## Background
A machine tool builder needs an AC servo motor with a holding brake, a multiturn encoder and a digital interface for feed axes and gantries, some of them vertical. It bolts to a metal machine plate and runs from the builder's inverter, on a 600 V DC link, in 40 °C air.

## Goals
- Give 48 N m at stall, 26 N m at 3,000 rpm and 150 N m at peak, with no fan or coolant.
- Draw at most 35 A at stall and 120 A at peak.
- Hold 35 N m when all supplies fail.
- Report absolute position over 4,096 turns.
- Carry 2,000 N across the middle of the shaft end at 3,000 rpm for 20,000 h, without regreasing.
- Let the fitter turn each cable outlet through at least 180°.
- 6,000 motors a year.

## Constraints
- Flange with the spigot and bolt circle of IEC 60072 FF215: 180 j6 x 4 mm, four 14 mm holes on a 215 mm circle. The M12 cap screws go in from the motor's side.
- Shaft end 38 k6 x 80 mm, plain, with an M12 centre thread.
- Shaft height 100: the body stays within a 200 mm square about the axis.
- At most 380 mm behind the flange face, 180 mm above the axis and 47 kg. It is lifted by hoist.
- The power cable has an M40 x 1.5 coupling nut. The signal cable brings 24 V and data in a sealed RJ45 plug.
- IP64 with both plugs fitted, and a place for a shaft seal for wetter machines.
- Winding insulation of thermal class F.

## Design

### What the numbers ask for

At 3,000 rpm, 26 N m is 26 × 314 = 8.2 kW. Stall needs the most continuous current, so the copper loss peaks there. The 2,000 N acts 40 mm in front of the flange. The peak torque of 150 N m passes through the shaft, the stack and every joint back to the flange.

### The stack is the housing

The usual layout shrinks the stator into an aluminium sleeve. In a 200 mm square, an 8 mm sleeve leaves 184 mm for iron. Torque at equal shear falls with the square of the width, to 48 × (184/192)² = 44 N m, so the stack would have to grow from 160 to 174 mm. The sleeve also puts another joint between winding and air.

I leave the stack bare, 192 mm square, and clamp it between two shields. Its corners are cut back to 65 mm from the axis. The flange screws at 76 mm then have 11 mm of clear radius, enough for an 18 mm cap head. The cuts cost no flux path: 12 mm of yoke remains behind the slots at the corners as well as at the flats.

Four M10 x 250 screws clamp the body. At 40 N m each pulls about 40/(0.2 × 0.010) = 20 kN. With friction of 0.1 at 100 mm radius, the joints hold 4 × 20,000 × 0.1 × 0.1 = 800 N m against the 150 N m peak.

### Torque from a 120 mm bore

With a 120 mm bore and 160 mm of stack, the shear in the gap is 48/(2π × 0.06² × 0.16) = 13 kPa at stall and 41 kPa at peak. A 120 mm stack would need 18 kPa, with a third more loss in the slots and less surface to shed it.

Eight poles face 36 slots. Each phase has twelve coils of four effective turns, for 1.57 N m/A. Stall takes 48/1.57 = 31 A. At 3,000 rpm the back voltage is 1.57 × 314/√3 = 285 V between lines, below the 600/√2 = 424 V that the link can give. Saturation lifts the peak current to an estimated 109 A.

The field turns at 200 Hz at full speed, so the stator uses 0.35 mm electrical steel, M270-35A, 457 sheets. The rotor's field is steady, and 80 sheets of 2 mm DC01 serve. Eight windows lighten the core.

The 32 magnets stand in four rows, each turned 1.25° from the last, which spreads one 5° cogging period over the rotor. A 0.5 mm glass band holds them and leaves a 1 mm air gap. At 3,000 rpm each 44.5 g magnet pulls with about 246 N. The band sees 246/(38 × 39.5) × 58.5/0.5 = 19 MPa.

### Shaft and bearings

The bearing centres are 250 mm apart, and the front one lies 64 mm behind the load. It carries 2,000 × 314/250 = 2.5 kN, or about 2.6 kN with its share of the rotor. A 6308, rated near 41 kN, lasts (41/2.6)³ million turns, some 22,000 h. A 6208 at about 32 kN would reach only half that.

The C45 shaft is strong enough. At the front ring groove, 37.5 mm across, bending gives 20 MPa and peak torque 14.5 MPa in shear, 32 MPa combined before the notch factor. Even a factor of 4 makes that 128 MPa, below the fatigue strength of some 200 MPa for C45 at this size.

The front bearing floats against a 300 N wave spring, and the rear 6206 locates the shaft. Were it the other way round, a shaft 40 K warmer than the body would move the brake's armature by about 210 × 11.5e-6 × 40 = 0.1 mm, a third of its 0.3 mm gap.

### A brake that also holds the bearing

The 41 N m permanent-magnet brake holds without current. I could put it behind the rear bearing, but the encoder would then sit on a longer overhang and the bearing would need its own cover. In front of the bearing, the brake's hub reaches in under the winding links. The bearing stands 0.2 mm proud of its seat, so the bolted brake body clamps its outer ring.

The encoder sits on a 1:10 taper at the shaft's tail. A thin spring-steel flexure stops its body from turning.

### Castings, sheets and small pieces

At 6,000 a year, die castings in A380 suit the rear shield, bearing carrier, cover and interface housing. The front shield's 13 mm ears are thick for pressure casting, so it is A356 from a gravity die. All bearing seats and spigots are turned, and every flange spigot is gauged.

Progressive dies punch the sheets. Slot liners are sawn from extruded PPSU profile and wedges from epoxy-glass strip. The shaft is turned and then ground on its fits. The pedestal under the interface module is milled from 6061-T6.

Bearings, brake, encoder, magnets, power receptacle, O-rings and screws are bought.

### Two outlets that turn

Three 6 mm² phase leads carry 31/6 = 5 A/mm². With the earth and brake leads, they rise through a 28 mm hole in the rear shield to an M40 swivel receptacle. The encoder and winding-sensor leads rise through the pedestal to a board with the RJ45 socket. A set screw locks the module's swivel.

O-rings close the carrier, the cover and the outlets' seats, and sealant closes the joint in the interface housing. Resin seals the stack and its joints. The front bearing's own seals close the shaft end, and a 62 mm bore in front of it can take a lip seal.

### Building and servicing it

1. The stack is bonded, insulated and wound.
2. Both shields go on over a mandrel that lines up the bearing seat and the rear opening. The tie screws are tightened and the resin goes in.
3. The rotor is built up with bearings, brake and carrier. It enters from behind through a 134 mm opening, which passes its 118 mm band.
4. Encoder, pedestal, module, cover and receptacle follow.

Two screws free the cover, and the encoder can be changed without disturbing the shaft. It must then be realigned to the poles.

### Check against the brief

- **Torque and speed:** the electrical sizing supports all three ratings; to be tested, above all for heat.
- **Current:** 31 A at stall by calculation, with 35 A allowed. The 109 A peak is to be tested. Neither figure is shown for hot magnets, which lose about a tenth of their flux by 100 °C. Stall would then take 31/0.9 = 34 A, and the peak could pass its 120 A limit. Both have to be worked out hot before release; if they come out too high, the winding needs more turns, for which the link voltage leaves room.
- **Holding:** rated 41 N m, met at that rating; to be tested hot, since magnets weaken with heat. The brake can't hold the full 48 N m stall torque. Any single brake can also fail, so safety under a vertical axis that people can reach under is missed: before release for such an axis, the machine needs a second brake or clamp that holds the load by itself, which takes room and money. Its size and place have to be worked out with the builder, from the axis's load and drive train.
- **Position:** 4,096 turns, met.
- **Bearing life:** 22,000 h in fatigue against the 20,000 h asked. That is close for a rounded load and rating, so it has to be recalculated with the chosen maker's figures. To be tested, because grease life in a hot motor may be shorter.
- **Outlets:** 250° for power, with the signal outlet facing forward, and 242° for signal, with the power outlet facing rearward; met.
- **Flange:** four 14 mm holes on a 215 mm circle, 11 mm of clear radius for heads of 9 mm radius, and a spigot of 180 j6 x 4 mm; met. A band of ±0.014 mm would miss j6 by 0.003 mm on the loose side, so the lathe must hold +0.014/−0.011 mm, and every spigot is gauged.
- **Shaft end:** 38 k6 x 80 mm, plain, with an M12 centre thread; met.
- **Size:** 192 mm square, 345 mm behind the flange (about 354 mm with the signal outlet turned back), 160.5 mm above the axis, where 200, 380 and 180 mm are allowed; met. Turned sideways, the power outlet reaches about 107 mm from the axis, beyond the body.
- **Mass:** 42.1 kg of at most 47 kg, met.
- **Lifting:** two M8 eyes rated 140 kg each, met. Both are at the rear, so the motor hangs shaft down and needs a sling to be fitted level.
- **Cable interfaces:** M40 x 1.5 and sealed RJ45, met.
- **IP64:** to be tested, with both plugs fitted. The place for a shaft seal is there.
- **Class F:** met by the wedges, whose epoxy-glass laminate is rated for the 155 °C of this class; the rest is to be tested. Copper loss at stall is 3 × 90 = 270 W, and part of it must leave through the machine plate. Common phenolic grades would be cheaper for the wedges and spare the saws, but they are rated below class F.
- **Volume:** the chosen processes suit 6,000 a year.

The model doesn't have the second brake or clamp.

Two more points are open. The module may reach an estimated 92 °C with plugs rated for 105 °C. The tie heads press on the rear shield with 20,000/106 = 189 MPa, more than the 160 MPa or so at which A380 yields. They need hardened washers 18 mm across, which bring this to about 126 MPa, and pocket fillets of 0.5 mm instead of 1 mm, so that the washers lie flat. Neither is in the model yet, and loss of preload when hot needs a test.

design.py (build123d, millimetres) builds the pieces and their assembly, and ends with product, the parts list, where each made piece names the folder of its shop programs. Part 1 of 2:

FILE: design.py
"""Permanent-magnet servo motor with a bare laminated stack, shaft height 100: 48 N m at stall, 3000 rpm, with holding brake
multiturn encoder and digital interface module.

The shaft points along +x, and the flange face lies at x = 0. Pieces on the axis are built along their own Z;
their X is the product's y, and their Y the height above the axis. Connector and module pieces stand upright.
"""

import functools
import math

from build123d import *


# Body
SIDE = 192
AXIS_Z = SIDE / 2
RECESS, LOBE_R, RECESS_R = 65, 8, 10  # corner recesses that let a key reach the flange bolts
FRONT_LEN, STACK_LEN, REAR_LEN, CARRIER_LEN, COVER_LEN = 38, 160, 74, 32, 41
X_STACK = -FRONT_LEN
X_REAR = X_STACK - STACK_LEN
X_CARRIER = X_REAR - REAR_LEN
X_SEAM = X_CARRIER - CARRIER_LEN
STOCK = 0.5  # on the machined faces of the pressure die castings
CORE_DRAFT = 2
LEAD_IN = 0.7
DRILL_POINT = 0.3  # length of a 118 degree point, in diameters
TAP_DRILL = {2.5: 2.05, 3: 2.5, 4: 3.3, 5: 4.2, 8: 6.8, 10: 8.5, 12: 10.2}
PITCH = {2.5: 0.45, 3: 0.5, 4: 0.7, 5: 0.8, 6: 1, 8: 1.25, 10: 1.5, 12: 1.75}
CLEARANCE_HOLE = {2.5: 2.9, 3: 3.4, 4: 4.5, 5: 5.5, 6: 6.6, 10: 11}
ISO_FITS = {(30, "k5"): (2, 11), (38, "k6"): (2, 18), (40, "k5"): (2, 13), (62, "H7"): (0, 30), (90, "H7"): (0, 35), (180, "j6"): (-11, 14)}  # microns
CORD, CORD_DEPTH = 1.5, 1.15  # the small O-rings and their glands

# Front shield: flange IEC 60072 FF215
ACROSS_CORNERS, EAR_T, FLANGE_PARTING, FRONT_DRAFT = 240, 13, 5, 0.85
BOLT_CIRCLE, BOLT_HOLE = 215, 14
BOLT_CORE, FRONT_STOCK = 9, 1.1  # as it leaves its gravity die
SPIGOT_D, SPIGOT_H = 180, 4  # j6
DISH_D, DISH_DEPTH, FRONT_FLOOR, FRONT_WALL = 170, 4, 9.5, 5
SEAL_BORE, SEAL_BOSS, FRONT_HUB_D, FRONT_HUB_END = 62, 1, 101, 36

# Tie screws, one to a corner, and the dowel sleeves on two of them
TIE_AT, TIE_M, TIE_LEN, TIE_HEAD = (86, 53.5), 10, 250, (16, 10)
TIE_BOSS_R, TIE_POCKET_R, TIE_POCKET_DEPTH = 10.5, 9.5, 11.5
TIE_CORED, TIE_THREAD, TIE_DRILLED = 21, 30, 33
SLEEVE_D, SLEEVE_BORE, SLEEVE_LEN, SLEEVE_SEAT, SLEEVE_FIT = 13, 10.5, 12, 5, 0.04

# Stator
SHEET = 0.35
SHEETS = round(STACK_LEN / SHEET)
SHEET_PITCH = STACK_LEN / SHEETS
BORE, SLOTS, TOOTH, SLOT_MOUTH, SLOT_R = 120, 36, 5.2, 3, 2
SLOT_PITCH = 360 / SLOTS
LAMINATION_HOLE = SLEEVE_D + 0.2
SLOT_NECK, SLOT_SHOULDER, SLOT_TOP, SLOT_BOTTOM = 61, 62, 63.2, 84  # radii
LINER_T = 0.5
LINER_PLAY, CUFF = 0.05, 3
LAYERS = ((63.3, 73.2), (73.9, 82.1))  # radii of the two coil sides in a slot
SEPARATOR_R = (LAYERS[0][1] + LAYERS[1][0] - LINER_T) / 2
COIL_SPAN, COIL_STRAIGHT, COIL_RISE, COIL_FLARE, KNUCKLE = 4, 4, 14, 2, 6
END_TURN = COIL_STRAIGHT + COIL_RISE + KNUCKLE
CLOTH_T = 0.3  # between the phases in the end turns
PHASE_COILS = (1, 5, 6)  # of every nine; the next phase lies three slots on
LINK_RADII, LINK_W, LINK_T, LINK_GAP = (69.5, 75, 80.5), 4, 3, 1
SENSOR_D, SENSOR_LEN, SENSOR_ANGLE = 4, 14, 105

# Rotor
POLES, ROWS = 8, 4
STAGGER = 360 / math.lcm(SLOTS, POLES) / ROWS  # one cogging period over the rows
ROTOR_SHEET = 2  # pole sheet in place of the stator's strip, since the rotor's flux is steady
ROTOR_SHEETS = round(STACK_LEN / ROTOR_SHEET)
ROTOR_R, MAGNET_SEAT, MAGNET_W, MAGNET_T, MAGNET_LEN, BAND_T = 58, 53.5, 38, 5, 39.5, 0.5
WINDOW_RADII, SPOKE, WINDOW_R = (29, 47), 5, 3
CORE_FIT = 0.06

# Bearings: bore, outside, width, and the diameter between their rings
FRONT_BEARING, REAR_BEARING = (40, 90, 23, 56), (30, 62, 16, 40)
JOURNAL_FIT, SEAT_PLAY, SPRING_ROOM = 0.01, 0.02, 3  # k5 and H7
BEARING_PROUD = 0.2  # the rear one stands out of its seat, so that the brake body clamps it
WAVES, WAVE_T = 4, 0.8
X_FRONT_BEARING = -FRONT_FLOOR - SPRING_ROOM
FRONT_CLIP, REAR_CLIP = (37.5, 1.75, 1.85, 4.4), (28.6, 1.5, 1.6, 3.5)  # DIN 471: groove, thickness, groove width, ring width

# Rear shield
REAR_SIDE, REAR_DRAFT, REAR_WALL, REAR_FLOOR = 191.4, 0.6, 4.5, 6
OPENING = 134  # lets the rotor through
EYE_AT, EYE_THREAD, EYE_DRILLED, EYE_BOSS = (-85, 53.5), 15.5, 18, 23  # their depths
M5_THREAD, M5_DRILLED, M5_BOSS = 11, 13, 17  # all blind
EARTH_AT, LUG_T, WASHER_GAP = (31, 73), 1, 0.6

# Bearing carrier and cover
CARRIER_SIDE, CARRIER_FLAT, CARRIER_WAIST, CARRIER_DRAFT, CARRIER_WALL = 155, 36, 52.5, 0.9, 4.5
RIM_INSET = 0.5  # what the draft takes off at the seam
CORNER_SCREW = (69.5, 29.5)
NOTCH_DEPTH, NOTCH_ROOM = 6.5, 5.5
CARRIER_SPIGOT, SPIGOT_PLAY, CARRIER_FLOOR, CARRIER_WELL_R = 6, 0.08, 4.5, 61.5
GLAND_W, GLAND_DEPTH = 2.5, 1.55  # for a cord of 2
REAR_HUB_D, REAR_HUB_END, SHOULDER_D, FLEXURE_BOSS = 73, 15, 53, 22
SENSOR_HOLE_AT, SENSOR_HOLE = (-15.5, 56), 5
M3_THREAD, M3_DRILLED = 7, 8.5
COVER_EAR, COVER_CROWN_R, COVER_DRAFT, COVER_BACK, COVER_CBORE = 16, 290, 1.5, 3.5, (10, 6)
COVER_DOME, COVER_PANEL = 52, (84, 16, 0.5)
COVER_GROOVE, COVER_LAND = 2.2, 1  # for the O-ring, which passes inside all four corner screws
PILOT_LEN, PILOT_T, PILOT_H, PILOT_PLAY, PILOT_AT = 14, 2.5, 3, 0.3, 18

# Brake and encoder
BRAKE_D, BRAKE_LEN, BRAKE_GAP, ARMATURE, BRAKE_HUB_LEN, BRAKE_CIRCLE, BRAKE_FIT = 110, 32, 0.3, 6, 46, 83, 0.06
BRAKE_LUGS, BRAKE_LUG_T, BRAKE_LUG_W, BRAKE_LUG_H, BRAKE_PLAY = 6, 4, 10, 4, 0.04  # on the carrier: they centre the brake body by its outside, h8
BRAKE_LUG_TOP = CARRIER_SPIGOT + BRAKE_LUG_H
X_BRAKE = X_CARRIER + CARRIER_SPIGOT + BEARING_PROUD
REAR_SEAT = REAR_BEARING[2] - BEARING_PROUD
ENCODER_D, ENCODER_LEN, ENCODER_PAD, ENCODER_SHAFT, ENCODER_SEAT, ENCODER_SOCKET = 56, 42, 1, 14, 23, 32
TAPER_D, TAPER, TAPER_LEN, TAPER_DRILL, TAPER_THREAD, TAPER_DRILLED = 9.25, 0.1, 16, 7.2, 30, 33  # 1:10 encoder taper
FLEXURE_T, FLEXURE_RADII, FLEXURE_INNER, FLEXURE_OUTER, FLEXURE_TAB = 0.3, (27, 31), 21, 36, 9
X_FLEXURE = X_CARRIER - FLEXURE_BOSS
X_ENCODER = X_FLEXURE - FLEXURE_T

# Shaft: plain end DIN 748 38 k6 x 80 with centre thread DIN 332 D M12
END_D, END_LEN, COLLAR_D, CORE_SEAT_D, BRAKE_SEAT_D = 38, 80, 54, 45, 35
CENTRE_CONE, CENTRE_BORE, CENTRE_THREAD, CENTRE_DRILLED = 18, (13, 9.5), 28, 37
X_COLLAR = X_FRONT_BEARING - FRONT_BEARING[2]
X_BRAKE_HUB = X_BRAKE + BRAKE_HUB_LEN
X_REAR_CLIP = X_BRAKE - REAR_BEARING[2]
X_TAIL = X_REAR_CLIP - 5
SHAFT_CHAMFER, STEP_CHAMFER, TAIL_CENTRE = 1, 0.4, (0.8, 1.5)

# Power receptacle, size 1.5, M40 x 1.5
POWER_X, POWER_Y, POWER_SEAT, POWER_PAD, POWER_HOLE = -222, 31, 95, 88, 28
POWER_FOOT, POWER_FOOT_T, POWER_SCREWS, POWER_AXIS = 40, 5, 32, 44  # its foot
POWER_LAND = (42, 42, 4.5)  # milled seat and its corner radius
POWER_MOUTH, POWER_RING, POWER_BODY, POWER_SEAM, POWER_BACK = -73.5, -58.5, -55, -11.5, 19
POWER_LUG, POWER_LUG_LEN, POWER_NECK_R = 15.5, 5.5, 15.5
INSERT_R, INSERT_FLOOR, INSERT_END, PIN_TAIL = 18, -52, -38, -30
POWER_PINS = ((-9, 3), (0, 9.5), (9, 3), (0, -9.5))  # U, V, W, earth
BRAKE_PINS = ((-8, -6.5), (8, -6.5))
POWER_CONTACT, BRAKE_CONTACT = (3.6, 5.5), (2, 3)  # pin and crimp barrel
SWIVEL_RING, SWIVEL_Z = (29.8, 32.2), (9, 10.2)  # split ring that keeps the elbow in its foot
POWER_SWIVEL = [-239, 11]  # until it meets the module

# Interface module
MODULE_X, MODULE_Y, MODULE_SEAT, MODULE_PAD, MODULE_HOLE = -288.5, -15.5, 76.5, 70, 12
PEDESTAL, PEDESTAL_H, PEDESTAL_CORNER, PEDESTAL_EDGE = 30, 22, 0.5, 0.3
MODULE_SCREWS = 22.6
NECK_D, NECK_PLAY, NECK_LEN, NECK_BORE, NECK_COLLAR = 14, 0.06, 18, 10, 18
LOCK_GROOVE, NECK_GLAND = (5, 4, 0.6), (12, 2, CORD_DEPTH - NECK_PLAY / 2)  # in the neck: below the pedestal's top, width, depth
SET_SCREW_Z, FACE_GLAND = PEDESTAL_H - LOCK_GROOVE[0], 21
FUNNEL = (13.5, 4)  # in which the signal leads fan out to their plug
BUSH, BUSH_OUT = (7.5, 8.5), 1.5  # lines the neck; how far bushes stand out of a wall
FOOT, FOOT_T, FOOT_RIM = 28.5, 2.5, 2
BASE_LIFT, BASE_T = 7.5, (3.2, 5.2)  # joint face above the foot; thickness behind and in front
HOOD_REAR, HOOD_FRONT, HOOD_LIP, HOOD_W, HOOD_H, HOOD_WALL, HOOD_LEAN = -14, 52, 58, 27, 31.5, 2.2, 4
NOSE_WALL = 1.7  # leaves the RJ45 socket 0.5 of room
LIP_H, SKIRT_FROM, SKIRT = 4.7, 2.5, 0.5
NOSE_END, NOSE_Z, NOSE, NOSE_WINDOW = 64, 18, (24, 22), (14, 12.5)  # sleeve for a sealed RJ45 plug, its window
HOOD_SCREWS = ((-9, -8.7), (-9, 8.7), (53.8, 0))
HOOD_THREAD, HOOD_DRILLED, HOOD_HEAD = 8, 9.5, 5.6
BOARD_X, BOARD_W, BOARD_R, BOARD_T, BOARD_Z = (-5, 49), 20.6, 1.5, 1.6, 9.8
BOARD_SCREWS, BOARD_HOLE, POST_THREAD, POST_DRILLED = ((8, 7), (27, -7)), 2.7, 6, 7.5
JACK_HOLES = ((5.46, 6.35, 3.25), (8.89, 8.13, 1.57))  # pegs and shield legs: behind the mouth, off the middle, diameter
JACK, SOCKET, PLUG = (15.8, 16, 13.2), (2.9, 14, 4.25), (2.3, 13, 5)  # RJ45 and JST SH 12-way
SENSOR_SOCKET, SENSOR_PLUG, SENSOR_TAIL = (5.2, 4, 7.3), (4.2, 3.2, 4), (3.8, 5)  # two ways at 1.25
MODULE_SWIVEL = [-228, 14]  # until it meets the receptacle
Z_FOOT = MODULE_SEAT + PEDESTAL_H
Z_MODULE = Z_FOOT + FOOT_T + BASE_LIFT

# Labels: size and place
FILM, LABEL_R = 0.2, 2
RATING_PLATE, RATING_AT = (34, 45), (-87.5, -4.5)
CODE_LABEL, CODE_AT = (30, 19), (-61, -45)


def turned(point, angle):
    c, s = math.cos(math.radians(angle)), math.sin(math.radians(angle))
    return (point[0] * c - point[1] * s, point[0] * s + point[1] * c)


def around(point, count, first=0):
    return [turned(point, first + 360 * k / count) for k in range(count)]


def square(pitch, centre=(0, 0)):
    return [(centre[0] + a * pitch / 2, centre[1] + b * pitch / 2) for a, b in ((1, 1), (-1, 1), (-1, -1), (1, -1))]


TIES = around(TIE_AT, 4)
SLEEVES = TIES[::2]
EYES = around(EYE_AT, 2)
BOLTS = around((BOLT_CIRCLE / 2, 0), 4, 45)
COVER_SCREWS = around(CORNER_SCREW, 2)
CARRIER_SCREWS = [(-x, y) for x, y in COVER_SCREWS]
BRAKE_SCREWS = around((BRAKE_CIRCLE / 2, 0), 4, 45)
FLEXURE_SCREWS = around((FLEXURE_OUTER, 0), 2)
ENCODER_SCREWS = around((0, FLEXURE_INNER), 2)
SLOT_ANGLES = [SLOT_PITCH * (k + 0.5) for k in range(SLOTS)]
ON_FLOOR = (Align.CENTER, Align.CENTER, Align.MIN)


def profile(points):
    """A face through corners (x, y) or (x, y, radius)."""
    with BuildSketch() as sketch:
        Polygon(*[p[:2] for p in points], align=None)
        for x, y, *radius in points:
            if radius and radius[0]:
                fillet(sketch.vertices().sort_by_distance((x, y, 0))[0], radius[0])
    return sketch.sketch


def softened(sketch, radius):
    """The same outline, with its sharp outer corners rounded."""
    return offset(offset(sketch, -radius, mode=Mode.PRIVATE), radius, mode=Mode.PRIVATE)


def prism(sketch, z0, z1, angle=0, edge=0):
    """The sketch at z0, drawn to z1; it narrows by the draft angle, and its far end has an edge radius."""
    way = math.copysign(1, z1 - z0)
    with BuildPart() as part:
        extrude(Plane.XY.offset(z0) * sketch, abs(z1 - z0), dir=(0, 0, way))
        if angle:
            draft(part.faces().filter_by(Plane.XY, reverse=True), Plane((0, 0, z0), z_dir=(0, 0, way)), angle)
        if edge:
            fillet(part.faces().sort_by(Axis.Z)[-1 if way > 0 else 0].edges(), edge)
    return part.part


def ring(points):
    """A round body about Z, from the corners (r, z) or (r, z, radius) of its section."""
    with BuildPart() as part:
        revolve(Plane.XZ * profile(points), Axis.Z)
    return part.part


def pin(radius, z0, z1, angle=0):
    """A cylinder or cone from z0 to z1, which narrows by the draft angle."""
    return ring([(0, z0), (radius, z0), (radius - abs(z1 - z0) * math.tan(math.radians(angle)), z1), (0, z1)])


def boss(radius, floor, top):
    """A cast boss of that radius at its top, with draft and a fillet at its foot."""
    way = math.copysign(1, top - floor)
    foot = radius + abs(top - floor) * math.tan(math.radians(CORE_DRAFT))
    return ring([(0, floor - way), (foot + 1, floor - way), (foot + 1, floor), (foot, floor, 0.8), (radius, top), (0, top)])


def tapped(size, z, way, thread, drilled):
    """A blind tapped hole from the face at z, with its drill point."""
    core = TAP_DRILL[size]
    steps = [(0, 0), (size / 2, 0), (size / 2, thread), (core / 2, thread), (core / 2, drilled), (0, drilled + DRILL_POINT * core)]
    return ring([(r, z + way * depth) for r, depth in steps])


def bore(d, z, way, depth, lead=LEAD_IN):
    """A flat-bottomed bore from the face at z, with a lead-in."""
    return ring([(r, z + way * h) for r, h in ((0, -1), (d / 2 + lead + 1, -1), (d / 2, lead), (d / 2, depth), (0, depth))])


def box(x, y, z):
    with BuildPart() as part:
        with Locations((x[0], y[0], z[0])):
            Box(x[1] - x[0], y[1] - y[0], z[1] - z[0], align=Align.MIN)
    return part.part


def oblong(x, y, radius=0):
    return profile([(x[0], y[0], radius), (x[1], y[0], radius), (x[1], y[1], radius), (x[0], y[1], radius)])


def centred(size, radius, grow=0):
    return oblong((-size[0] / 2 - grow, size[0] / 2 + grow), (-size[1] / 2 - grow, size[1] / 2 + grow), radius + grow)


def stack_corners(inset=0):
    half, recess, lobe = SIDE / 2 - inset, RECESS - inset, max(LOBE_R - inset, 3)
    quarter = [(half, recess, lobe), (recess, recess, RECESS_R + inset), (recess, half, lobe)]
    return [(*turned(p, 90 * k), p[2]) for k in range(4) for p in quarter]


def flange_outline(inset=0):
    half = SIDE / 2 - inset
    flat = (ACROSS_CORNERS - 2 * inset) / math.sqrt(2) - half
    return profile([(*turned(p, 90 * k), 4) for k in range(4) for p in ((half, flat), (flat, half))])


def shield_room(inset, *pads):
    """The mouth of a shield: its wall follows the stack, and swells into a boss at each tie screw."""
    with BuildSketch() as sketch:
        add(profile(stack_corners(inset)))
        with Locations(*TIES):
            Circle(TIE_BOSS_R, mode=Mode.SUBTRACT)
        for pad in pads:
            add(pad, mode=Mode.SUBTRACT)
    return softened(sketch.sketch, 4)


def carrier_outline(inset=0):
    half = CARRIER_SIDE / 2
    quarter = [(half, CARRIER_FLAT, 8), (CARRIER_WAIST, CARRIER_WAIST, 12), (CARRIER_FLAT, half, 8)]
    whole = profile([(*turned(p, 90 * k), p[2]) for k in range(4) for p in quarter])
    return offset(whole, -inset, mode=Mode.PRIVATE) if inset else whole


def corner_cut(at, room, radius):
    """What a pocket takes of a corner, round the screw that stands there."""
    sx, sy = math.copysign(1, at[0]), math.copysign(1, at[1])
    return oblong(sorted((at[0] - sx * room, at[0] + sx * 30)), sorted((at[1] - sy * room, at[1] + sy * 30)), radius)


def rim_opening(*pads):
    """The opening in the joint face between carrier and cover."""
    with BuildSketch() as sketch:
        add(carrier_outline(RIM_INSET + CARRIER_WALL))
        with Locations(*COVER_SCREWS):
            Circle(NOTCH_ROOM + 2, mode=Mode.SUBTRACT)
        for at in CARRIER_SCREWS:
            add(corner_cut(at, NOTCH_ROOM + CARRIER_WALL, NOTCH_ROOM + 2), mode=Mode.SUBTRACT)
        for pad in pads:
            add(pad, mode=Mode.SUBTRACT)
    return softened(sketch.sketch, 3)


# ---------------------------------------------------------------- housing


@functools.cache
def front_casting():
    back, floor, parting, face = -FRONT_LEN - FRONT_STOCK, -FRONT_FLOOR, -FLANGE_PARTING, FRONT_STOCK
    seat, seal, hub, spigot = FRONT_BEARING[1] / 2 - FRONT_STOCK, SEAL_BORE / 2 - FRONT_STOCK, FRONT_HUB_D / 2, SPIGOT_D / 2 + FRONT_STOCK
    body = prism(profile(stack_corners()), parting, back, FRONT_DRAFT)
    with BuildPart() as blends:  # at the root of each ear
        add(body)
        add(pin(SIDE, parting, -EAR_T))
        fillet(blends.faces().filter_by_position(Axis.Z, -EAR_T - 0.1, -EAR_T + 0.1)[0].inner_wires()[0].edges(), 1.5)
        add(prism(flange_outline(1.2), parting - 1, -EAR_T - 2, FRONT_DRAFT), mode=Mode.INTERSECT)
    with BuildPart() as part:
        add(prism(flange_outline(), parting, face, 3))
        add(prism(flange_outline(), parting, -EAR_T, FRONT_DRAFT, 1))
        add(body)
        add(blends.part)
        add(ring([(0, 0), (spigot + 3, 0), (spigot + 3, face), (spigot + 0.2, face, 1.5), (spigot, SPIGOT_H + face), (0, SPIGOT_H + face)]))
        # Dished face round the seal boss
        add(ring([(0, 6), (DISH_D / 2 + 1, 6), (DISH_D / 2 - 2, -DISH_DEPTH, 4), (seal + 14, -DISH_DEPTH, 3), (seal + 11, -SEAL_BOSS, 1), (0, -SEAL_BOSS)]), mode=Mode.SUBTRACT)
        # Room for the end turns, bearing hub and its gussets
        add(prism(shield_room(FRONT_WALL), back, floor, CORE_DRAFT, 2), mode=Mode.SUBTRACT)
        add(ring([(0, floor + 1), (hub + 4, floor + 1), (hub + 4, floor), (hub + 1, floor, 2), (hub, -FRONT_HUB_END, 1), (0, -FRONT_HUB_END)]))
        gusset = prism(oblong((hub - 3, hub + 10), (-2.5, 2.5)), floor + 1, -FRONT_HUB_END + 4, CORE_DRAFT)
        slope = Plane((hub + 9, 0, floor), z_dir=(2.5, 0, -1))
        with PolarLocations(0, 8, 22.5):
            add(split(gusset, slope, Keep.BOTTOM, mode=Mode.PRIVATE))
        # Cored holes
        add(ring([(0, 0), (seal, 0), (seal - 0.4, parting), (seal, floor - FRONT_STOCK), (seat - 0.8, floor - FRONT_STOCK, 1.5), (seat, -FRONT_HUB_END), (0, -FRONT_HUB_END)]), mode=Mode.SUBTRACT)
        with Locations(*BOLTS):
            r = BOLT_CORE / 2
            add(ring([(0, face), (r, face), (r - 0.45, parting), (r, -EAR_T), (0, -EAR_T)]), mode=Mode.SUBTRACT)
        with Locations(*TIES):
            add(pin(TAP_DRILL[TIE_M] / 2 - 0.6, back, back + TIE_CORED, CORE_DRAFT), mode=Mode.SUBTRACT)
    return part.part


def make_front_shield():
    spigot = SPIGOT_D / 2
    with BuildPart() as part:
        add(front_casting())
        # Flange face and spigot, stack face
        add(ring([(SIDE, 0), (spigot, 0), (spigot, SPIGOT_H - LEAD_IN), (spigot - LEAD_IN, SPIGOT_H), (0, SPIGOT_H), (0, 9), (SIDE, 9)]), mode=Mode.SUBTRACT)
        add(pin(SIDE, -FRONT_LEN, -FRONT_LEN - 2), mode=Mode.SUBTRACT)
        # Seat of the floating bearing, whose seals close this end; the bore before it takes a lip seal at IP65
        add(bore(FRONT_BEARING[1] + SEAT_PLAY, -FRONT_HUB_END, 1, FRONT_HUB_END - FRONT_FLOOR, 1), mode=Mode.SUBTRACT)
        add(bore(SEAL_BORE, -SEAL_BOSS, -1, FRONT_FLOOR, 1), mode=Mode.SUBTRACT)
        with Locations(*BOLTS):
            add(pin(BOLT_HOLE / 2, 1, -EAR_T - 1), mode=Mode.SUBTRACT)
        with Locations(*TIES):
            add(tapped(TIE_M, -FRONT_LEN, 1, TIE_THREAD, TIE_DRILLED), mode=Mode.SUBTRACT)
        with Locations(*SLEEVES):
            add(bore(SLEEVE_D, -FRONT_LEN, 1, SLEEVE_SEAT, 0.5), mode=Mode.SUBTRACT)
    return part.part


def tie_pocket(room):
    return corner_cut(TIE_AT, room, room - 0.5)


@functools.cache
def rear_casting():
    back, floor, seat = -REAR_LEN - STOCK, -REAR_LEN + REAR_FLOOR, -REAR_LEN + TIE_POCKET_DEPTH
    inset = (SIDE - REAR_SIDE) / 2
    pad = oblong((POWER_Y - POWER_FOOT / 2 - 1, SIDE), (POWER_PAD + 1, SIDE), 2)
    with BuildPart() as room:
        add(prism(shield_room(inset + REAR_WALL, pad), STOCK, floor, 1.25, 1.5))
        with PolarLocations(0, 4):
            add(prism(tie_pocket(TIE_POCKET_R + REAR_WALL + 0.5), floor - 1, seat + REAR_WALL, 3, 1.5), mode=Mode.SUBTRACT)
        for at in EYES:
            add(prism(corner_cut(at, 9, 8), floor - 1, -REAR_LEN + EYE_BOSS, 2.5, 1.5), mode=Mode.SUBTRACT)
        with Locations(*COVER_SCREWS, *CARRIER_SCREWS, EARTH_AT):
            add(boss(5.3, floor, -REAR_LEN + M5_BOSS), mode=Mode.SUBTRACT)
    with BuildPart() as part:
        add(prism(profile(stack_corners(inset)), STOCK, back, REAR_DRAFT, 2))
        add(room.part, mode=Mode.SUBTRACT)
        with PolarLocations(0, 4):
            add(prism(tie_pocket(TIE_POCKET_R + 0.7), back - 1, seat, 3, 1), mode=Mode.SUBTRACT)
        # Cored holes
        add(pin(OPENING / 2 - 0.3, back, floor, 4), mode=Mode.SUBTRACT)
        with Locations(*TIES):
            r = CLEARANCE_HOLE[TIE_M] / 2 - 0.25
            add(ring([(0, STOCK), (r, STOCK), (r - 0.9, (seat + STOCK) / 2), (r, seat), (0, seat)]), mode=Mode.SUBTRACT)
        with Locations(*EYES):
            add(pin(TAP_DRILL[8] / 2 - 0.25, back, back + EYE_DRILLED, 2.3), mode=Mode.SUBTRACT)
        with Locations(*COVER_SCREWS, *CARRIER_SCREWS):
            add(pin(TAP_DRILL[5] / 2 - 0.2, back, back + M5_THREAD, 3), mode=Mode.SUBTRACT)
        with Locations(EARTH_AT):
            add(pin(TAP_DRILL[5] / 2 - 0.2, -REAR_LEN + M5_BOSS, -REAR_LEN + M5_BOSS - M5_THREAD, 3), mode=Mode.SUBTRACT)
    return part.part


def top_face(x, z, height):
    """A place on the flat top of a casting; its Z points up out of the metal."""
    return Location(Plane((x, height, z), x_dir=(0, 0, 1), z_dir=(0, 1, 0)))


def make_rear_shield():
    with BuildPart() as part:
        add(rear_casting())
        add(pin(SIDE, 0, 2), mode=Mode.SUBTRACT)
        add(pin(SIDE, -REAR_LEN, -REAR_LEN - 2), mode=Mode.SUBTRACT)
        add(bore(OPENING, -REAR_LEN, 1, REAR_FLOOR + 1), mode=Mode.SUBTRACT)
        with Locations(*TIES):
            add(pin(CLEARANCE_HOLE[TIE_M] / 2, 1, -REAR_LEN), mode=Mode.SUBTRACT)
        with Locations(*SLEEVES):
            add(bore(SLEEVE_D, 0, -1, SLEEVE_SEAT, 0.5), mode=Mode.SUBTRACT)
        with Locations(*COVER_SCREWS, *CARRIER_SCREWS):
            add(tapped(5, -REAR_LEN, 1, M5_THREAD, M5_DRILLED), mode=Mode.SUBTRACT)
        with Locations(*EYES):
            add(tapped(8, -REAR_LEN, 1, EYE_THREAD, EYE_DRILLED), mode=Mode.SUBTRACT)
        with Locations(EARTH_AT):
            add(tapped(5, -REAR_LEN + M5_BOSS, -1, M5_THREAD, M5_DRILLED), mode=Mode.SUBTRACT)
        # Seat, lead hole and four M4 for the receptacle's flange
        with Locations(top_face(POWER_Y, POWER_X - X_REAR, POWER_SEAT)):
            add(prism(centred(POWER_LAND[:2], POWER_LAND[2]), 0, 2), mode=Mode.SUBTRACT)
            add(pin(POWER_HOLE / 2, 1, POWER_PAD - POWER_SEAT - 1), mode=Mode.SUBTRACT)
            with Locations(*square(POWER_SCREWS)):
                add(pin(2, 1, POWER_PAD - POWER_SEAT - 1), mode=Mode.SUBTRACT)
    return part.part


@functools.cache
def carrier_casting():
    back, face, spigot, hub, floor = -CARRIER_LEN - STOCK, CARRIER_SPIGOT + STOCK, OPENING / 2 + 0.4, REAR_HUB_D / 2, -CARRIER_FLOOR
    seat, shoulder, seat_floor = REAR_BEARING[1] / 2 - 0.3, SHOULDER_D / 2 - 0.3, CARRIER_SPIGOT - REAR_SEAT + STOCK
    pad = (MODULE_Y - PEDESTAL / 2 - 0.5, MODULE_Y + PEDESTAL / 2 + 0.5)
    with BuildPart() as room:
        add(prism(rim_opening(oblong(pad, (MODULE_PAD, SIDE), 2)), back, floor, CORE_DRAFT, 1.5))
        add(ring([(0, floor - 1), (CARRIER_WELL_R, floor - 1), (CARRIER_WELL_R - 0.4, 0, 0.8), (0, 0)]))
        add(ring([(0, 1), (hub + 3, 1), (hub + 3, 0), (hub + 0.7, 0, 1.5), (hub, -REAR_HUB_END, 1), (0, -REAR_HUB_END)]), mode=Mode.SUBTRACT)
        with PolarLocations(BRAKE_CIRCLE / 2, 4, 45):
            add(prism(oblong((-16, 6.8), (-6.8, 6.8), 6.5), 1, -REAR_HUB_END, 2.5), mode=Mode.SUBTRACT)
        with Locations(*FLEXURE_SCREWS):
            add(pin(4.3, 1, -FLEXURE_BOSS - STOCK, CORE_DRAFT), mode=Mode.SUBTRACT)
        add(prism(oblong((pad[0] + 1, pad[1] - 1), (MODULE_SEAT - M3_DRILLED - 2, SIDE), 2), floor + 1, floor - 3.5, 5), mode=Mode.SUBTRACT)
    lug = BRAKE_D / 2 - 0.8
    with BuildPart() as part:
        add(prism(carrier_outline(), STOCK, back, CARRIER_DRAFT))
        add(ring([(0, 0), (spigot + 2, 0), (spigot + 2, STOCK), (spigot + 0.3, STOCK, 0.8), (spigot, CARRIER_SPIGOT), (lug + 0.4, CARRIER_SPIGOT), (lug - 0.4, face), (0, face)]))
        # Lugs that centre the brake
        with PolarLocations(lug, BRAKE_LUGS):
            add(prism(oblong((0, BRAKE_LUG_T + 1), (-BRAKE_LUG_W / 2, BRAKE_LUG_W / 2), 1.5), CARRIER_SPIGOT, BRAKE_LUG_TOP + STOCK, 3))
        add(room.part, mode=Mode.SUBTRACT)
        for at in CARRIER_SCREWS:
            add(prism(corner_cut(at, NOTCH_ROOM, 3), back, -CARRIER_LEN + NOTCH_DEPTH, 3, 0.5), mode=Mode.SUBTRACT)
        # Cored holes
        add(ring([(0, face), (seat, face), (seat - 0.7, seat_floor, 0.8), (shoulder - 0.45, seat_floor), (shoulder, -REAR_HUB_END), (0, -REAR_HUB_END)]), mode=Mode.SUBTRACT)
        with Locations(*BRAKE_SCREWS):
            add(pin(CLEARANCE_HOLE[6] / 2 - 0.2, -REAR_HUB_END, face, 2.1), mode=Mode.SUBTRACT)
        for at, mouth in [(at, back) for at in COVER_SCREWS] + [(at, -CARRIER_LEN + NOTCH_DEPTH) for at in CARRIER_SCREWS]:
            r = CLEARANCE_HOLE[5] / 2 - 0.2
            with Locations(at):
                add(ring([(0, STOCK), (r, STOCK), (r - 0.7, mouth / 2), (r, mouth), (0, mouth)]), mode=Mode.SUBTRACT)
        # Cores that thin the corners under the two notches
        with Locations(*around((-64.5, 37.5), 2)):
            add(pin(2.8, STOCK, -20, 2.2), mode=Mode.SUBTRACT)
        with Locations(*around((-72, 23), 2)):
            add(pin(2.3, STOCK, -15, 2.5), mode=Mode.SUBTRACT)
    return part.part


def make_carrier():
    spigot, gland = (OPENING - SPIGOT_PLAY) / 2, (CARRIER_SPIGOT - GLAND_W) / 2
    with BuildPart() as part:
        add(carrier_casting())
        # Joint face and spigot with its O-ring groove
        add(ring([(SIDE, 0), (spigot, 0), (spigot, gland), (OPENING / 2 - GLAND_DEPTH, gland), (OPENING / 2 - GLAND_DEPTH, gland + GLAND_W), (spigot, gland + GLAND_W),
                  (spigot, CARRIER_SPIGOT - 0.5), (spigot - 0.5, CARRIER_SPIGOT), (SIDE, CARRIER_SPIGOT)]), mode=Mode.SUBTRACT)
        add(pin(SIDE, -CARRIER_LEN, -CARRIER_LEN - 2), mode=Mode.SUBTRACT)
        # Seat of the brake body
        add(pin(SIDE, BRAKE_LUG_TOP, BRAKE_LUG_TOP + 2), mode=Mode.SUBTRACT)
        add(bore(BRAKE_D + BRAKE_PLAY, BRAKE_LUG_TOP, -1, BRAKE_LUG_H), mode=Mode.SUBTRACT)
        # Seat of the locating bearing
        add(bore(REAR_BEARING[1] + SEAT_PLAY, CARRIER_SPIGOT, -1, REAR_SEAT), mode=Mode.SUBTRACT)
        add(pin(SHOULDER_D / 2, 0, -REAR_HUB_END - 1), mode=Mode.SUBTRACT)
        with Locations(*BRAKE_SCREWS):
            add(pin(CLEARANCE_HOLE[6] / 2, CARRIER_SPIGOT, -REAR_HUB_END), mode=Mode.SUBTRACT)
        with Locations(*COVER_SCREWS, *CARRIER_SCREWS):
            add(pin(CLEARANCE_HOLE[5] / 2, 0, -CARRIER_LEN), mode=Mode.SUBTRACT)
        with Locations(*FLEXURE_SCREWS):
            add(pin(6, -FLEXURE_BOSS, -FLEXURE_BOSS - 1), mode=Mode.SUBTRACT)
            add(tapped(3, -FLEXURE_BOSS, 1, M3_THREAD, M3_DRILLED), mode=Mode.SUBTRACT)
        with Locations(SENSOR_HOLE_AT):
            add(pin(SENSOR_HOLE / 2, CARRIER_SPIGOT, -1), mode=Mode.SUBTRACT)
        # Seat, lead hole and four M3 for the pedestal
        with Locations(top_face(MODULE_Y, MODULE_X - X_CARRIER, MODULE_SEAT)):
            add(box((-CARRIER_LEN, CARRIER_LEN), (-PEDESTAL, PEDESTAL / 2 + 0.5), (0, 2)), mode=Mode.SUBTRACT)
            add(pin(MODULE_HOLE / 2, 1, MODULE_PAD - MODULE_SEAT - 1.5), mode=Mode.SUBTRACT)
            for at in square(MODULE_SCREWS):
                with Locations(at):
                    add(tapped(3, 0, -1, M3_THREAD, M3_DRILLED) if at[0] > 0 else pin(1.5, 1, MODULE_PAD - MODULE_SEAT - 1), mode=Mode.SUBTRACT)
    return part.part


def crown(depth):
    """All that lies in front of the cover's curved back, or of a face that much further in."""
    with BuildPart() as part:
        with BuildSketch(Plane.YZ):
            with Locations((0, COVER_CROWN_R - COVER_LEN)):
                Circle(COVER_CROWN_R - depth, align=Align.CENTER)
        extrude(amount=SIDE, both=True)
    return part.part


def seal_line(aside=0):
    """The middle of the cover's groove, or a line that much further out."""
    return offset(rim_opening(), COVER_LAND + COVER_GROOVE / 2 + aside, mode=Mode.PRIVATE)


@functools.cache
def cover_casting():
    wall = CARRIER_SIDE / 2 - RIM_INSET - CARRIER_WALL
    pilots = ((0, 0), (180, 0), (90, -PILOT_AT), (270, -PILOT_AT))  # they stand on ribs and enter the carrier
    with BuildPart() as room:
        add(prism(softened(oblong((CARRIER_WALL - COVER_DOME, COVER_DOME - CARRIER_WALL), (-SIDE, SIDE)) & carrier_outline(RIM_INSET + CARRIER_WALL + 0.5), 3), -1, -COVER_LEN, CORE_DRAFT))
        add(crown(COVER_BACK), mode=Mode.INTERSECT)
        fillet(room.faces().sort_by(Axis.Z)[0].edges(), 1.2)
        add(prism(rim_opening(), 0, -COVER_EAR + COVER_BACK, CORE_DRAFT, 0.8))
        for angle, along in pilots:
            with Locations(Rot(Z=angle)):
                add(prism(oblong((wall - PILOT_PLAY - PILOT_T - 1.6, SIDE), (along - PILOT_LEN / 2 - 2, along + PILOT_LEN / 2 + 2), 2), -COVER_LEN, 1, CORE_DRAFT), mode=Mode.SUBTRACT)
    with BuildPart() as part:
        add(prism(carrier_outline(RIM_INSET), 0, -COVER_LEN - 1, COVER_DRAFT))
        add(crown(0), mode=Mode.INTERSECT)
        # The ears stand lower than the dome
        lean = COVER_LEN * math.tan(math.radians(COVER_DRAFT))
        with BuildSketch(Plane.XZ):
            add(profile([(COVER_DOME, -COVER_EAR, 2), (SIDE, -COVER_EAR), (SIDE, -COVER_EAR - COVER_LEN), (COVER_DOME - lean, -COVER_EAR - COVER_LEN)]))
            mirror(about=Plane.YZ)
        extrude(amount=SIDE, both=True, mode=Mode.SUBTRACT)
        fillet(part.faces().sort_by(Axis.Z)[0].edges(), 1.2)
        add(room.part, mode=Mode.SUBTRACT)
        # Pockets above the carrier's screws
        for at in CARRIER_SCREWS:
            add(prism(softened(corner_cut(at, NOTCH_ROOM, 3) & carrier_outline(RIM_INSET + COVER_BACK), 2), 0, -COVER_EAR + COVER_BACK, 3, 0.8), mode=Mode.SUBTRACT)
        # Groove for the O-ring
        add(prism(seal_line(COVER_GROOVE / 2) - seal_line(-COVER_GROOVE / 2), 0, -CORD_DEPTH, 6), mode=Mode.SUBTRACT)
        # Shallow panel on the back
        panel = prism(oblong((-COVER_PANEL[0] / 2, COVER_PANEL[0] / 2), (-COVER_PANEL[1] / 2, COVER_PANEL[1] / 2), 1), -COVER_LEN - 1, -COVER_LEN + COVER_PANEL[2], 10)
        add(panel, mode=Mode.SUBTRACT)
        for angle, along in pilots:
            with Locations(Rot(Z=angle)):
                add(prism(oblong((wall - PILOT_PLAY - PILOT_T, wall - PILOT_PLAY), (along - PILOT_LEN / 2, along + PILOT_LEN / 2), 0.8), 0, PILOT_H, 8))
        with Locations(*COVER_SCREWS):
            add(pin(COVER_CBORE[0] / 2, -COVER_EAR, -COVER_EAR + COVER_CBORE[1], 4), mode=Mode.SUBTRACT)
            add(pin(CLEARANCE_HOLE[5] / 2 + 0.55, 0, -COVER_EAR + COVER_CBORE[1], 3), mode=Mode.SUBTRACT)
    return part.part


def make_cover():
    return cover_casting()


def make_cover_o_ring():
    """As it lies in its groove."""
    path = seal_line().wire()
    with BuildPart() as part:
        with BuildSketch(Plane(path @ 0, z_dir=path % 0)):
            Circle(CORD / 2)
        sweep(path=path)
    return part.part


# ---------------------------------------------------------------- stator


def slot_half(radius):
    """Half the width of a slot between parallel teeth."""
    angle = math.radians(SLOT_PITCH / 2)
    return radius * math.tan(angle) - TOOTH / 2 / math.cos(angle)


def mirrored(half):
    return [(x, -y, *r) for x, y, *r in half] + half[::-1]


def slot_corners():
    return mirrored([(BORE / 2 - 1, SLOT_MOUTH / 2), (SLOT_NECK, SLOT_MOUTH / 2), (SLOT_SHOULDER, slot_half(SLOT_SHOULDER)), (SLOT_BOTTOM, slot_half(SLOT_BOTTOM), SLOT_R)])


def make_stator_lamination():
    with BuildPart() as part:
        with BuildSketch():
            add(profile(stack_corners()))
            Circle(BORE / 2, mode=Mode.SUBTRACT)
            with PolarLocations(0, SLOTS, SLOT_ANGLES[0]):
                add(profile(slot_corners()), mode=Mode.SUBTRACT)
            with Locations(*TIES):
                Circle(LAMINATION_HOLE / 2, mode=Mode.SUBTRACT)
        extrude(amount=SHEET)
    return part.part


def slot_inside(inset):
    """Half a slot, that far in from its walls: the corners at its mouth, its shoulder and its bottom."""
    slope, flank = (slot_half(SLOT_SHOULDER) - SLOT_MOUTH / 2) / (SLOT_SHOULDER - SLOT_NECK), math.tan(math.radians(SLOT_PITCH / 2))
    neck = SLOT_NECK + inset * math.hypot(1, slope) / slope
    shoulder = neck + (slot_half(neck) - inset - SLOT_MOUTH / 2) / (slope - flank)
    return [(neck, SLOT_MOUTH / 2), (shoulder, slot_half(shoulder) - inset), (SLOT_BOTTOM - inset, slot_half(SLOT_BOTTOM - inset) - inset, SLOT_R - inset)]


def make_slot_liner():
    """Its lips turn in under the teeth's tips, and lap the wedge."""
    with BuildPart() as part:
        with BuildSketch():
            add(profile(mirrored(slot_inside(LINER_PLAY))))
            add(profile(mirrored([(BORE / 2, SLOT_MOUTH / 2), *slot_inside(LINER_PLAY + LINER_T)])), mode=Mode.SUBTRACT)
        extrude(amount=STACK_LEN / 2 + CUFF, both=True)
    return part.part


def separator_size():
    return (STACK_LEN + 2 * CUFF, round(2 * (slot_half(SEPARATOR_R) - LINER_T - 2 * LINER_PLAY), 1))


def make_layer_separator():
    """It parts the two coil sides in a slot, which may be of different phases."""
    with BuildPart() as part:
        with BuildSketch():
            RectangleRounded(*separator_size(), 1)
        extrude(amount=LINER_T)
    return part.part


def wedge_corners():
    """The section of a slot wedge, measured from the slot's shoulder; it lies inside the liner."""
    inset = 2 * LINER_PLAY + LINER_T
    half = [*slot_inside(inset)[:2], (SLOT_TOP, slot_half(SLOT_TOP) - inset)]
    return mirrored([(x - SLOT_SHOULDER, y) for x, y in half])


def make_slot_wedge():
    with BuildPart() as part:
        extrude(profile(wedge_corners()), STACK_LEN / 2 + CUFF, both=True)
    return part.part


@functools.cache
def coil():
    """One lap coil of four effective turns: it lies near the bore in one slot, and at the bottom of the fourth slot on."""
    inset, straight, knee = 2 * LINER_PLAY + LINER_T, STACK_LEN / 2 + COIL_STRAIGHT, SLOT_PITCH * COIL_SPAN / 2
    tip = straight + COIL_RISE

    def side(radii, flare=0):
        return profile(mirrored([(r + flare, slot_half(r) - inset) for r in radii]))

    with BuildPart() as part:
        for radii, slot in zip(LAYERS, (0, 2 * knee)):
            # The end turns flare outward, so that the wedges slide in under them
            end = [(straight + share * COIL_RISE, slot + share * (knee - slot), share * COIL_FLARE) for share in (0, 0.5, 1)]
            sections = [(-z, *rest) for z, *rest in end[::-1]] + end
            loft([Pos(Z=z) * Rot(Z=angle) * side(radii, flare) for z, angle, flare in sections], ruled=True)
        for way in (1, -1):
            with Locations(Rot(Z=knee)):
                add(prism(side((LAYERS[0][0], LAYERS[1][1]), COIL_FLARE), way * tip, way * (tip + KNUCKLE), 0, 2))
    return part.part


def phase_slots(number):
    return [k for k in range(SLOTS) if (k - 3 * number) % 9 in PHASE_COILS]


def make_phase(number):
    """Twelve coils, and the links that join them behind the rear end turns."""
    slots, end, radius = phase_slots(number), -STACK_LEN / 2 - END_TURN, LINK_RADII[number]
    with BuildPart() as part:
        add(ring([(radius + a * LINK_W / 2, end - LINK_GAP - b * LINK_T, 0.8) for a, b in ((-1, 0), (1, 0), (1, 1), (-1, 1))]))
        with Locations(*[turned((radius, 0), SLOT_ANGLES[k] + SLOT_PITCH * COIL_SPAN / 2) for k in slots]):
            add(pin(1.1, end + 1, end - LINK_GAP - 1))
        with Locations(*[Rot(Z=SLOT_ANGLES[k]) for k in slots]):
            add(coil())
    return part.part


def make_phase_separator():
    """A band of glass cloth between the two layers of the end turns, where the phases cross. Its origin lies on the stack's end."""
    inside = [(SEPARATOR_R, CUFF), (SEPARATOR_R, COIL_STRAIGHT), (SEPARATOR_R + COIL_FLARE, COIL_STRAIGHT + COIL_RISE)]
    with BuildPart() as part:
        add(ring(inside + [(r + CLOTH_T, z) for r, z in inside[::-1]]))
    return part.part


def make_star_splice():
    with BuildPart() as part:
        add(prism(oblong((LINK_RADII[0] - 3, LINK_RADII[2] + 3), (-4, 4), 2), 0, -3, 0, 1))
    return part.part


def make_sensor():
    with BuildPart() as part:
        add(prism(oblong((0, SENSOR_D), (-SENSOR_D / 2, SENSOR_D / 2), 1), 0, -SENSOR_LEN))
    return part.part


def make_earth_lug():
    """A ring lug whose barrel is turned up beside the screw."""
    with BuildPart() as part:
        with BuildSketch():
            with Locations((0, -6)):
                SlotCenterToCenter(12, 10, 90)
            Circle(2.65, mode=Mode.SUBTRACT)
        extrude(amount=LUG_T)
        with Locations((0, -12)):
            add(pin(3, 0, 9))
    return part.part


# ---------------------------------------------------------------- rotor


def shaft_steps():
    """Diameter, start and end of each step, from the output end back."""
    return [(END_D + JOURNAL_FIT, END_LEN, 0), (FRONT_BEARING[0] + JOURNAL_FIT, 0, X_COLLAR), (COLLAR_D, X_COLLAR, X_STACK), (CORE_SEAT_D, X_STACK, X_BRAKE_HUB),
            (BRAKE_SEAT_D + BRAKE_FIT, X_BRAKE_HUB, X_BRAKE), (REAR_BEARING[0] + JOURNAL_FIT, X_BRAKE, X_TAIL)]


def make_shaft():
    steps, section = shaft_steps(), [(0, END_LEN)]
    for d, start, end in steps:
        r, c = d / 2, SHAFT_CHAMFER if start == END_LEN else STEP_CHAMFER
        section += [(r - c, start), (r, start - c)] if start >= X_COLLAR else [(r, start)]
        section += [(r, end + c), (r - c, end)] if end <= X_STACK else [(r, end)]
    cone = (CENTRE_CONE - CENTRE_BORE[0]) / 2 / math.tan(math.radians(30))
    with BuildPart() as part:
        add(ring(section + [(0, X_TAIL)]))
        # Grooves DIN 471
        for (groove, _, width, _), z, way in ((FRONT_CLIP, X_FRONT_BEARING, 1), (REAR_CLIP, X_REAR_CLIP, -1)):
            add(ring([(groove / 2, z), (COLLAR_D, z), (COLLAR_D, z + way * width), (groove / 2, z + way * width)]), mode=Mode.SUBTRACT)
        # Centre thread
        add(tapped(12, END_LEN, -1, CENTRE_THREAD, CENTRE_DRILLED), mode=Mode.SUBTRACT)
        r, depth = CENTRE_BORE[0] / 2, CENTRE_BORE[1]
        add(ring([(0, END_LEN), (CENTRE_CONE / 2, END_LEN), (r, END_LEN - cone), (r, END_LEN - depth), (0, END_LEN - depth - DRILL_POINT * 2 * r)]), mode=Mode.SUBTRACT)
        # Encoder taper, with a centre at its mouth
        taper = [((TAPER_D - TAPER * depth) / 2, X_TAIL + depth) for depth in (TAIL_CENTRE[1], TAPER_LEN)]
        add(ring([(0, X_TAIL), (TAPER_D / 2 + TAIL_CENTRE[0], X_TAIL), *taper, (TAPER_DRILL / 2, X_TAIL + TAPER_LEN), (0, X_TAIL + TAPER_LEN + DRILL_POINT * TAPER_DRILL)]), mode=Mode.SUBTRACT)
        add(tapped(5, X_TAIL, 1, TAPER_THREAD, TAPER_DRILLED), mode=Mode.SUBTRACT)
    return part.part

def rotor_window():
    """One of the windows that lighten the core; the spokes stand between the poles."""
    with BuildSketch() as sketch:
        Circle(WINDOW_RADII[1])
        Circle(WINDOW_RADII[0], mode=Mode.SUBTRACT)
        apex = SPOKE / 2 / math.sin(math.pi / POLES)
        add(profile([(apex, 0), *[(apex + x, y) for x, y in (turned((SIDE, 0), a * 180 / POLES) for a in (-1, 1))]]), mode=Mode.INTERSECT)
        fillet(sketch.vertices(), WINDOW_R)
    return sketch.sketch


def rotor_outline():
    with BuildSketch() as sketch:
        Circle(ROTOR_R)
        with PolarLocations(0, POLES):
            add(oblong((MAGNET_SEAT, ROTOR_R + 1), (-MAGNET_W / 2 - 0.1, MAGNET_W / 2 + 0.1)), mode=Mode.SUBTRACT)
    return sketch.sketch


def make_rotor_lamination():
    with BuildPart() as part:
        with BuildSketch():
            add(rotor_outline())
            Circle((CORE_SEAT_D - CORE_FIT) / 2, mode=Mode.SUBTRACT)
            with PolarLocations(0, POLES):
                add(rotor_window(), mode=Mode.SUBTRACT)
        extrude(amount=ROTOR_SHEET)
    return part.part


def make_magnet():
    with BuildPart() as part:
        with BuildSketch():
            Circle(MAGNET_SEAT + MAGNET_T)
            add(oblong((MAGNET_SEAT, SIDE), (-MAGNET_W / 2, MAGNET_W / 2)), mode=Mode.INTERSECT)
        extrude(amount=MAGNET_LEN / 2, both=True)
    return part.part


def tube(inner, outer, z0, z1):
    return ring([(inner / 2, z0), (outer / 2, z0), (outer / 2, z1), (inner / 2, z1)])


def make_band():
    inner = 2 * (MAGNET_SEAT + MAGNET_T)
    with BuildPart() as part:
        add(tube(inner, inner + 2 * BAND_T, 0, -STACK_LEN))
    return part.part


def raceway(sizes, play=0):
    """The track of a bearing's balls."""
    d, outside, width, _ = sizes
    return Pos(Z=-width / 2) * Torus((d + outside) / 4, 0.3 * (outside - d) / 2 + play, mode=Mode.PRIVATE)


def make_inner_ring(sizes):
    d, _, width, between = sizes
    with BuildPart() as part:
        add(ring([(d / 2, 0, 1), (between / 2, 0), (between / 2, -width), (d / 2, -width, 1)]))
        add(raceway(sizes, 0.03), mode=Mode.SUBTRACT)
    return part.part


def make_outer_ring(sizes):
    """With its balls, and its two seals or shields, which stand back from the faces."""
    _, outside, width, between = sizes
    lip, land = between / 2 + 0.05, outside * 0.425
    with BuildPart() as part:
        add(ring([(lip, -0.8), (land, -0.8), (land, 0), (outside / 2, 0, 1), (outside / 2, -width, 1), (land, -width), (land, 0.8 - width), (lip, 0.8 - width)]))
        add(raceway(sizes))
    return part.part


def make_circlip(sizes):
    groove, thickness, _, width = sizes
    with BuildPart() as part:
        with BuildSketch():
            with Locations((0, -width / 4)):
                Circle(groove / 2 + 0.75 * width)
            with Locations(*[(a * 4, groove / 2 + 2.4) for a in (-1, 1)]):
                Circle(3)
                Circle(1, mode=Mode.SUBTRACT)
            Circle(groove / 2, mode=Mode.SUBTRACT)
            with Locations((0, groove / 2)):
                Rectangle(3, 14, mode=Mode.SUBTRACT)
        extrude(amount=thickness)
    return part.part


def make_wave_spring():
    """Drawn 0.1 into the floor and into the bearing that it presses; it is 5.5 high when free."""
    high = SPRING_ROOM + 0.2

    def edge(radius):
        return Edge.make_spline([(*turned((radius, 0), a), (high - WAVE_T) * (1 + math.cos(math.radians(WAVES * a))) / 2 - 0.1) for a in range(0, 360, 9)], periodic=True)

    with BuildPart() as part:
        add(Solid.extrude(Face.make_surface_from_curves(edge(FRONT_BEARING[1] / 2 - 6), edge(FRONT_BEARING[1] / 2 - 0.5)), (0, 0, WAVE_T)))
    return part.part


def make_brake_body():
    """Pot with coil and magnets; its inner pole holds the bearing's outer ring."""
    r = BRAKE_D / 2
    with BuildPart() as part:
        add(ring([(22, 0), (r - 1, 0), (r, 1), (r, BRAKE_LEN), (r - 7, BRAKE_LEN), (r - 7, BRAKE_LEN - 1), (33, BRAKE_LEN - 1), (33, BRAKE_LEN), (22, BRAKE_LEN)]))
        with Locations(*BRAKE_SCREWS):
            add(pin(3, 0, 12), mode=Mode.SUBTRACT)
    return part.part


def make_brake_armature():
    """Armature, riveted leaf spring and flanged hub; the hub runs through the body to the bearing's inner ring."""
    d, face, r = BRAKE_SEAT_D / 2, BRAKE_LEN + BRAKE_GAP, BRAKE_D / 2
    with BuildPart() as part:
        add(ring([(d, 0), (REAR_BEARING[3] / 2, 0), (REAR_BEARING[3] / 2, 2), (21.5, 3), (21.5, face + ARMATURE), (26, face + ARMATURE), (26, face), (r, face), (r, face + ARMATURE),
                  (42, face + ARMATURE), (42, face + ARMATURE + 1), (48, face + ARMATURE + 1), (48, BRAKE_HUB_LEN - 2),
                  (25, BRAKE_HUB_LEN - 2), (25, BRAKE_HUB_LEN), (d + 0.7, BRAKE_HUB_LEN), (d, BRAKE_HUB_LEN - 0.7)]))
        with PolarLocations(37, 6):
            add(pin(3, BRAKE_HUB_LEN - 2, BRAKE_HUB_LEN - 0.8, 30))
    return part.part


def make_encoder_body():
    r, back = ENCODER_D / 2, -ENCODER_PAD - ENCODER_LEN
    with BuildPart() as part:
        add(ring([(ENCODER_SHAFT / 2 + 0.05, -ENCODER_PAD), (r, -ENCODER_PAD), (r, -12), (r - 0.7, -12), (r - 0.7, back, 2), (ENCODER_SHAFT / 2 + 0.05, back)]))
        with Locations(*ENCODER_SCREWS):
            add(pin(4, 0, -ENCODER_PAD))
            add(pin(1.5, 0, -7), mode=Mode.SUBTRACT)
        with Locations((0, 0, -ENCODER_SOCKET)):
            add(make_encoder_plug(), mode=Mode.SUBTRACT)
            add(box((-1.5, 1.5), (r - 7, r), (-3.7, 0)), mode=Mode.SUBTRACT)
    return part.part


def make_encoder_shaft():
    """Its origin lies at the mouth of the taper."""
    r, tip, end = TAPER_D / 2, TAPER_LEN - 1.5, X_ENCODER - X_TAIL - ENCODER_LEN + 3
    with BuildPart() as part:
        add(ring([(2.65, tip), (r - TAPER * tip / 2, tip), (r + TAPER, -2), (ENCODER_SHAFT / 2, -2), (ENCODER_SHAFT / 2, end), (4.75, end), (4.75, -ENCODER_SEAT), (2.65, -ENCODER_SEAT)]))
    return part.part


def make_encoder_plug():
    """Twelve ways in two rows, with a latch that also keys it; it stands in a socket in the encoder's side."""
    nose = ENCODER_D / 2 - 7
    latch = [(0, -2.5), (0, -3.7), (3.5, -3.7), (5.2, -4.1), (5.2, -3.7), (12, -3.7), (12, -3.1), (1, -3.1), (1, -2.5)]
    with BuildPart() as part:
        add(box((-5, 5), (nose, nose + 12), (-2.5, 2.5)))
        with BuildSketch(Plane.YZ):
            add(profile([(nose + y, z) for y, z in latch]))
        extrude(amount=1.5, both=True)
    return part.part


def flexure_outline():
    """A ring with two tabs out to the carrier and two in to the encoder: stiff in torsion, soft along the shaft."""
    with BuildSketch() as sketch:
        Circle(FLEXURE_RADII[1])
        SlotCenterToCenter(2 * FLEXURE_OUTER, FLEXURE_TAB)
        with BuildSketch(mode=Mode.SUBTRACT):
            Circle(FLEXURE_RADII[0])
            with Locations(*[(0, a * (FLEXURE_INNER + 10)) for a in (-1, 1)]):
                SlotCenterToCenter(20, FLEXURE_TAB, 90, mode=Mode.SUBTRACT)
        roots = [v for v in sketch.vertices() if any(abs(math.hypot(v.X, v.Y) - r) < 0.01 for r in FLEXURE_RADII) and abs(min(abs(v.X), abs(v.Y)) - FLEXURE_TAB / 2) < 0.01]
        fillet(roots, 2)
    return sketch.sketch


def make_flexure():
    with BuildPart() as part:
        with BuildSketch():
            add(flexure_outline())
            with Locations(*FLEXURE_SCREWS, *ENCODER_SCREWS):
                Circle(CLEARANCE_HOLE[3] / 2, mode=Mode.SUBTRACT)
        extrude(amount=FLEXURE_T)
    return part.part


# ---------------------------------------------------------------- interface module


def make_pedestal():
    with BuildPart() as part:
        Box(PEDESTAL, PEDESTAL, PEDESTAL_H, align=ON_FLOOR)
        chamfer(part.edges().filter_by(Axis.Z), PEDESTAL_CORNER)
        chamfer(part.faces().sort_by(Axis.Z)[-1].edges(), PEDESTAL_EDGE)
        # Bore for the module's neck, and gland for the O-ring underneath
        add(bore(NECK_D, PEDESTAL_H, -1, PEDESTAL_H), mode=Mode.SUBTRACT)
        add(pin(FACE_GLAND / 2, 0, CORD_DEPTH), mode=Mode.SUBTRACT)
        with Locations(*square(MODULE_SCREWS)):
            add(pin(CLEARANCE_HOLE[3] / 2, 0, PEDESTAL_H), mode=Mode.SUBTRACT)
        # M4 set screw, tightened to 1 N m, that locks the swivel outside the neck's seal
        with Locations(Location((0, 0, SET_SCREW_Z), (-90, 0, 0))):
            add(pin(2, 0, PEDESTAL), mode=Mode.SUBTRACT)
    return part.part


def make_module_foot():
    half = FOOT / 2
    with BuildPart() as part:
        add(prism(centred((FOOT, FOOT), (FOOT - MODULE_SCREWS) / 2), 0, FOOT_T, 2))
        with PolarLocations(0, 4):
            add(prism(oblong((half - 3, half - 0.3), (-7.5, 7.5), 0.8), FOOT_T, FOOT_T + FOOT_RIM, 6))
        add(pin(NECK_D / 2 + 0.4, FOOT_T, 0, 6), mode=Mode.SUBTRACT)
        with Locations(*square(MODULE_SCREWS)):
            add(pin(CLEARANCE_HOLE[3] / 2 + 0.05, FOOT_T, 0, 3), mode=Mode.SUBTRACT)
    return part.part


def hood_plan(front, proud=0):
    return oblong((HOOD_REAR if not proud else SKIRT_FROM, front), (-HOOD_W / 2 - proud, HOOD_W / 2 + proud), 1.5)


def hood_mouth(inset=0):
    with BuildSketch() as sketch:
        add(oblong((HOOD_REAR + HOOD_WALL, HOOD_FRONT - NOSE_WALL), (-HOOD_W / 2 + HOOD_WALL, HOOD_W / 2 - HOOD_WALL)))
        for at in HOOD_SCREWS[:2]:
            add(corner_cut(at, 3, 2.5), mode=Mode.SUBTRACT)
    return offset(softened(sketch.sketch, 1.8), -inset, mode=Mode.PRIVATE) if inset else softened(sketch.sketch, 1.8)


def hood_side(inset):
    """The hood seen from the side: its back leans in along an arc."""
    rear, top = HOOD_REAR + inset, HOOD_H - inset
    with BuildPart() as part:
        with BuildSketch(Plane.XZ):
            with BuildLine():
                ThreePointArc((rear - 0.1, 0), (rear + HOOD_LEAN / 3, top / 2), (rear + HOOD_LEAN, top))
                Polyline((rear + HOOD_LEAN, top), (NOSE_END, top), (NOSE_END, 0), (rear - 0.1, 0))
            make_face()
        extrude(amount=HOOD_W, both=True)
    return part.part


def hood_room():
    with BuildPart() as part:
        add(prism(hood_mouth(), 0, HOOD_H, 1.8))
        add(hood_side(HOOD_WALL), mode=Mode.INTERSECT)
        fillet(part.faces().sort_by(Axis.Z)[-1].edges(), 0.8)
    return part.part


def along_nose(sketch, x0, x1, angle):
    return Plane((0, 0, NOSE_Z), x_dir=(0, 1, 0), z_dir=(1, 0, 0)) * prism(sketch, x0, x1, angle)
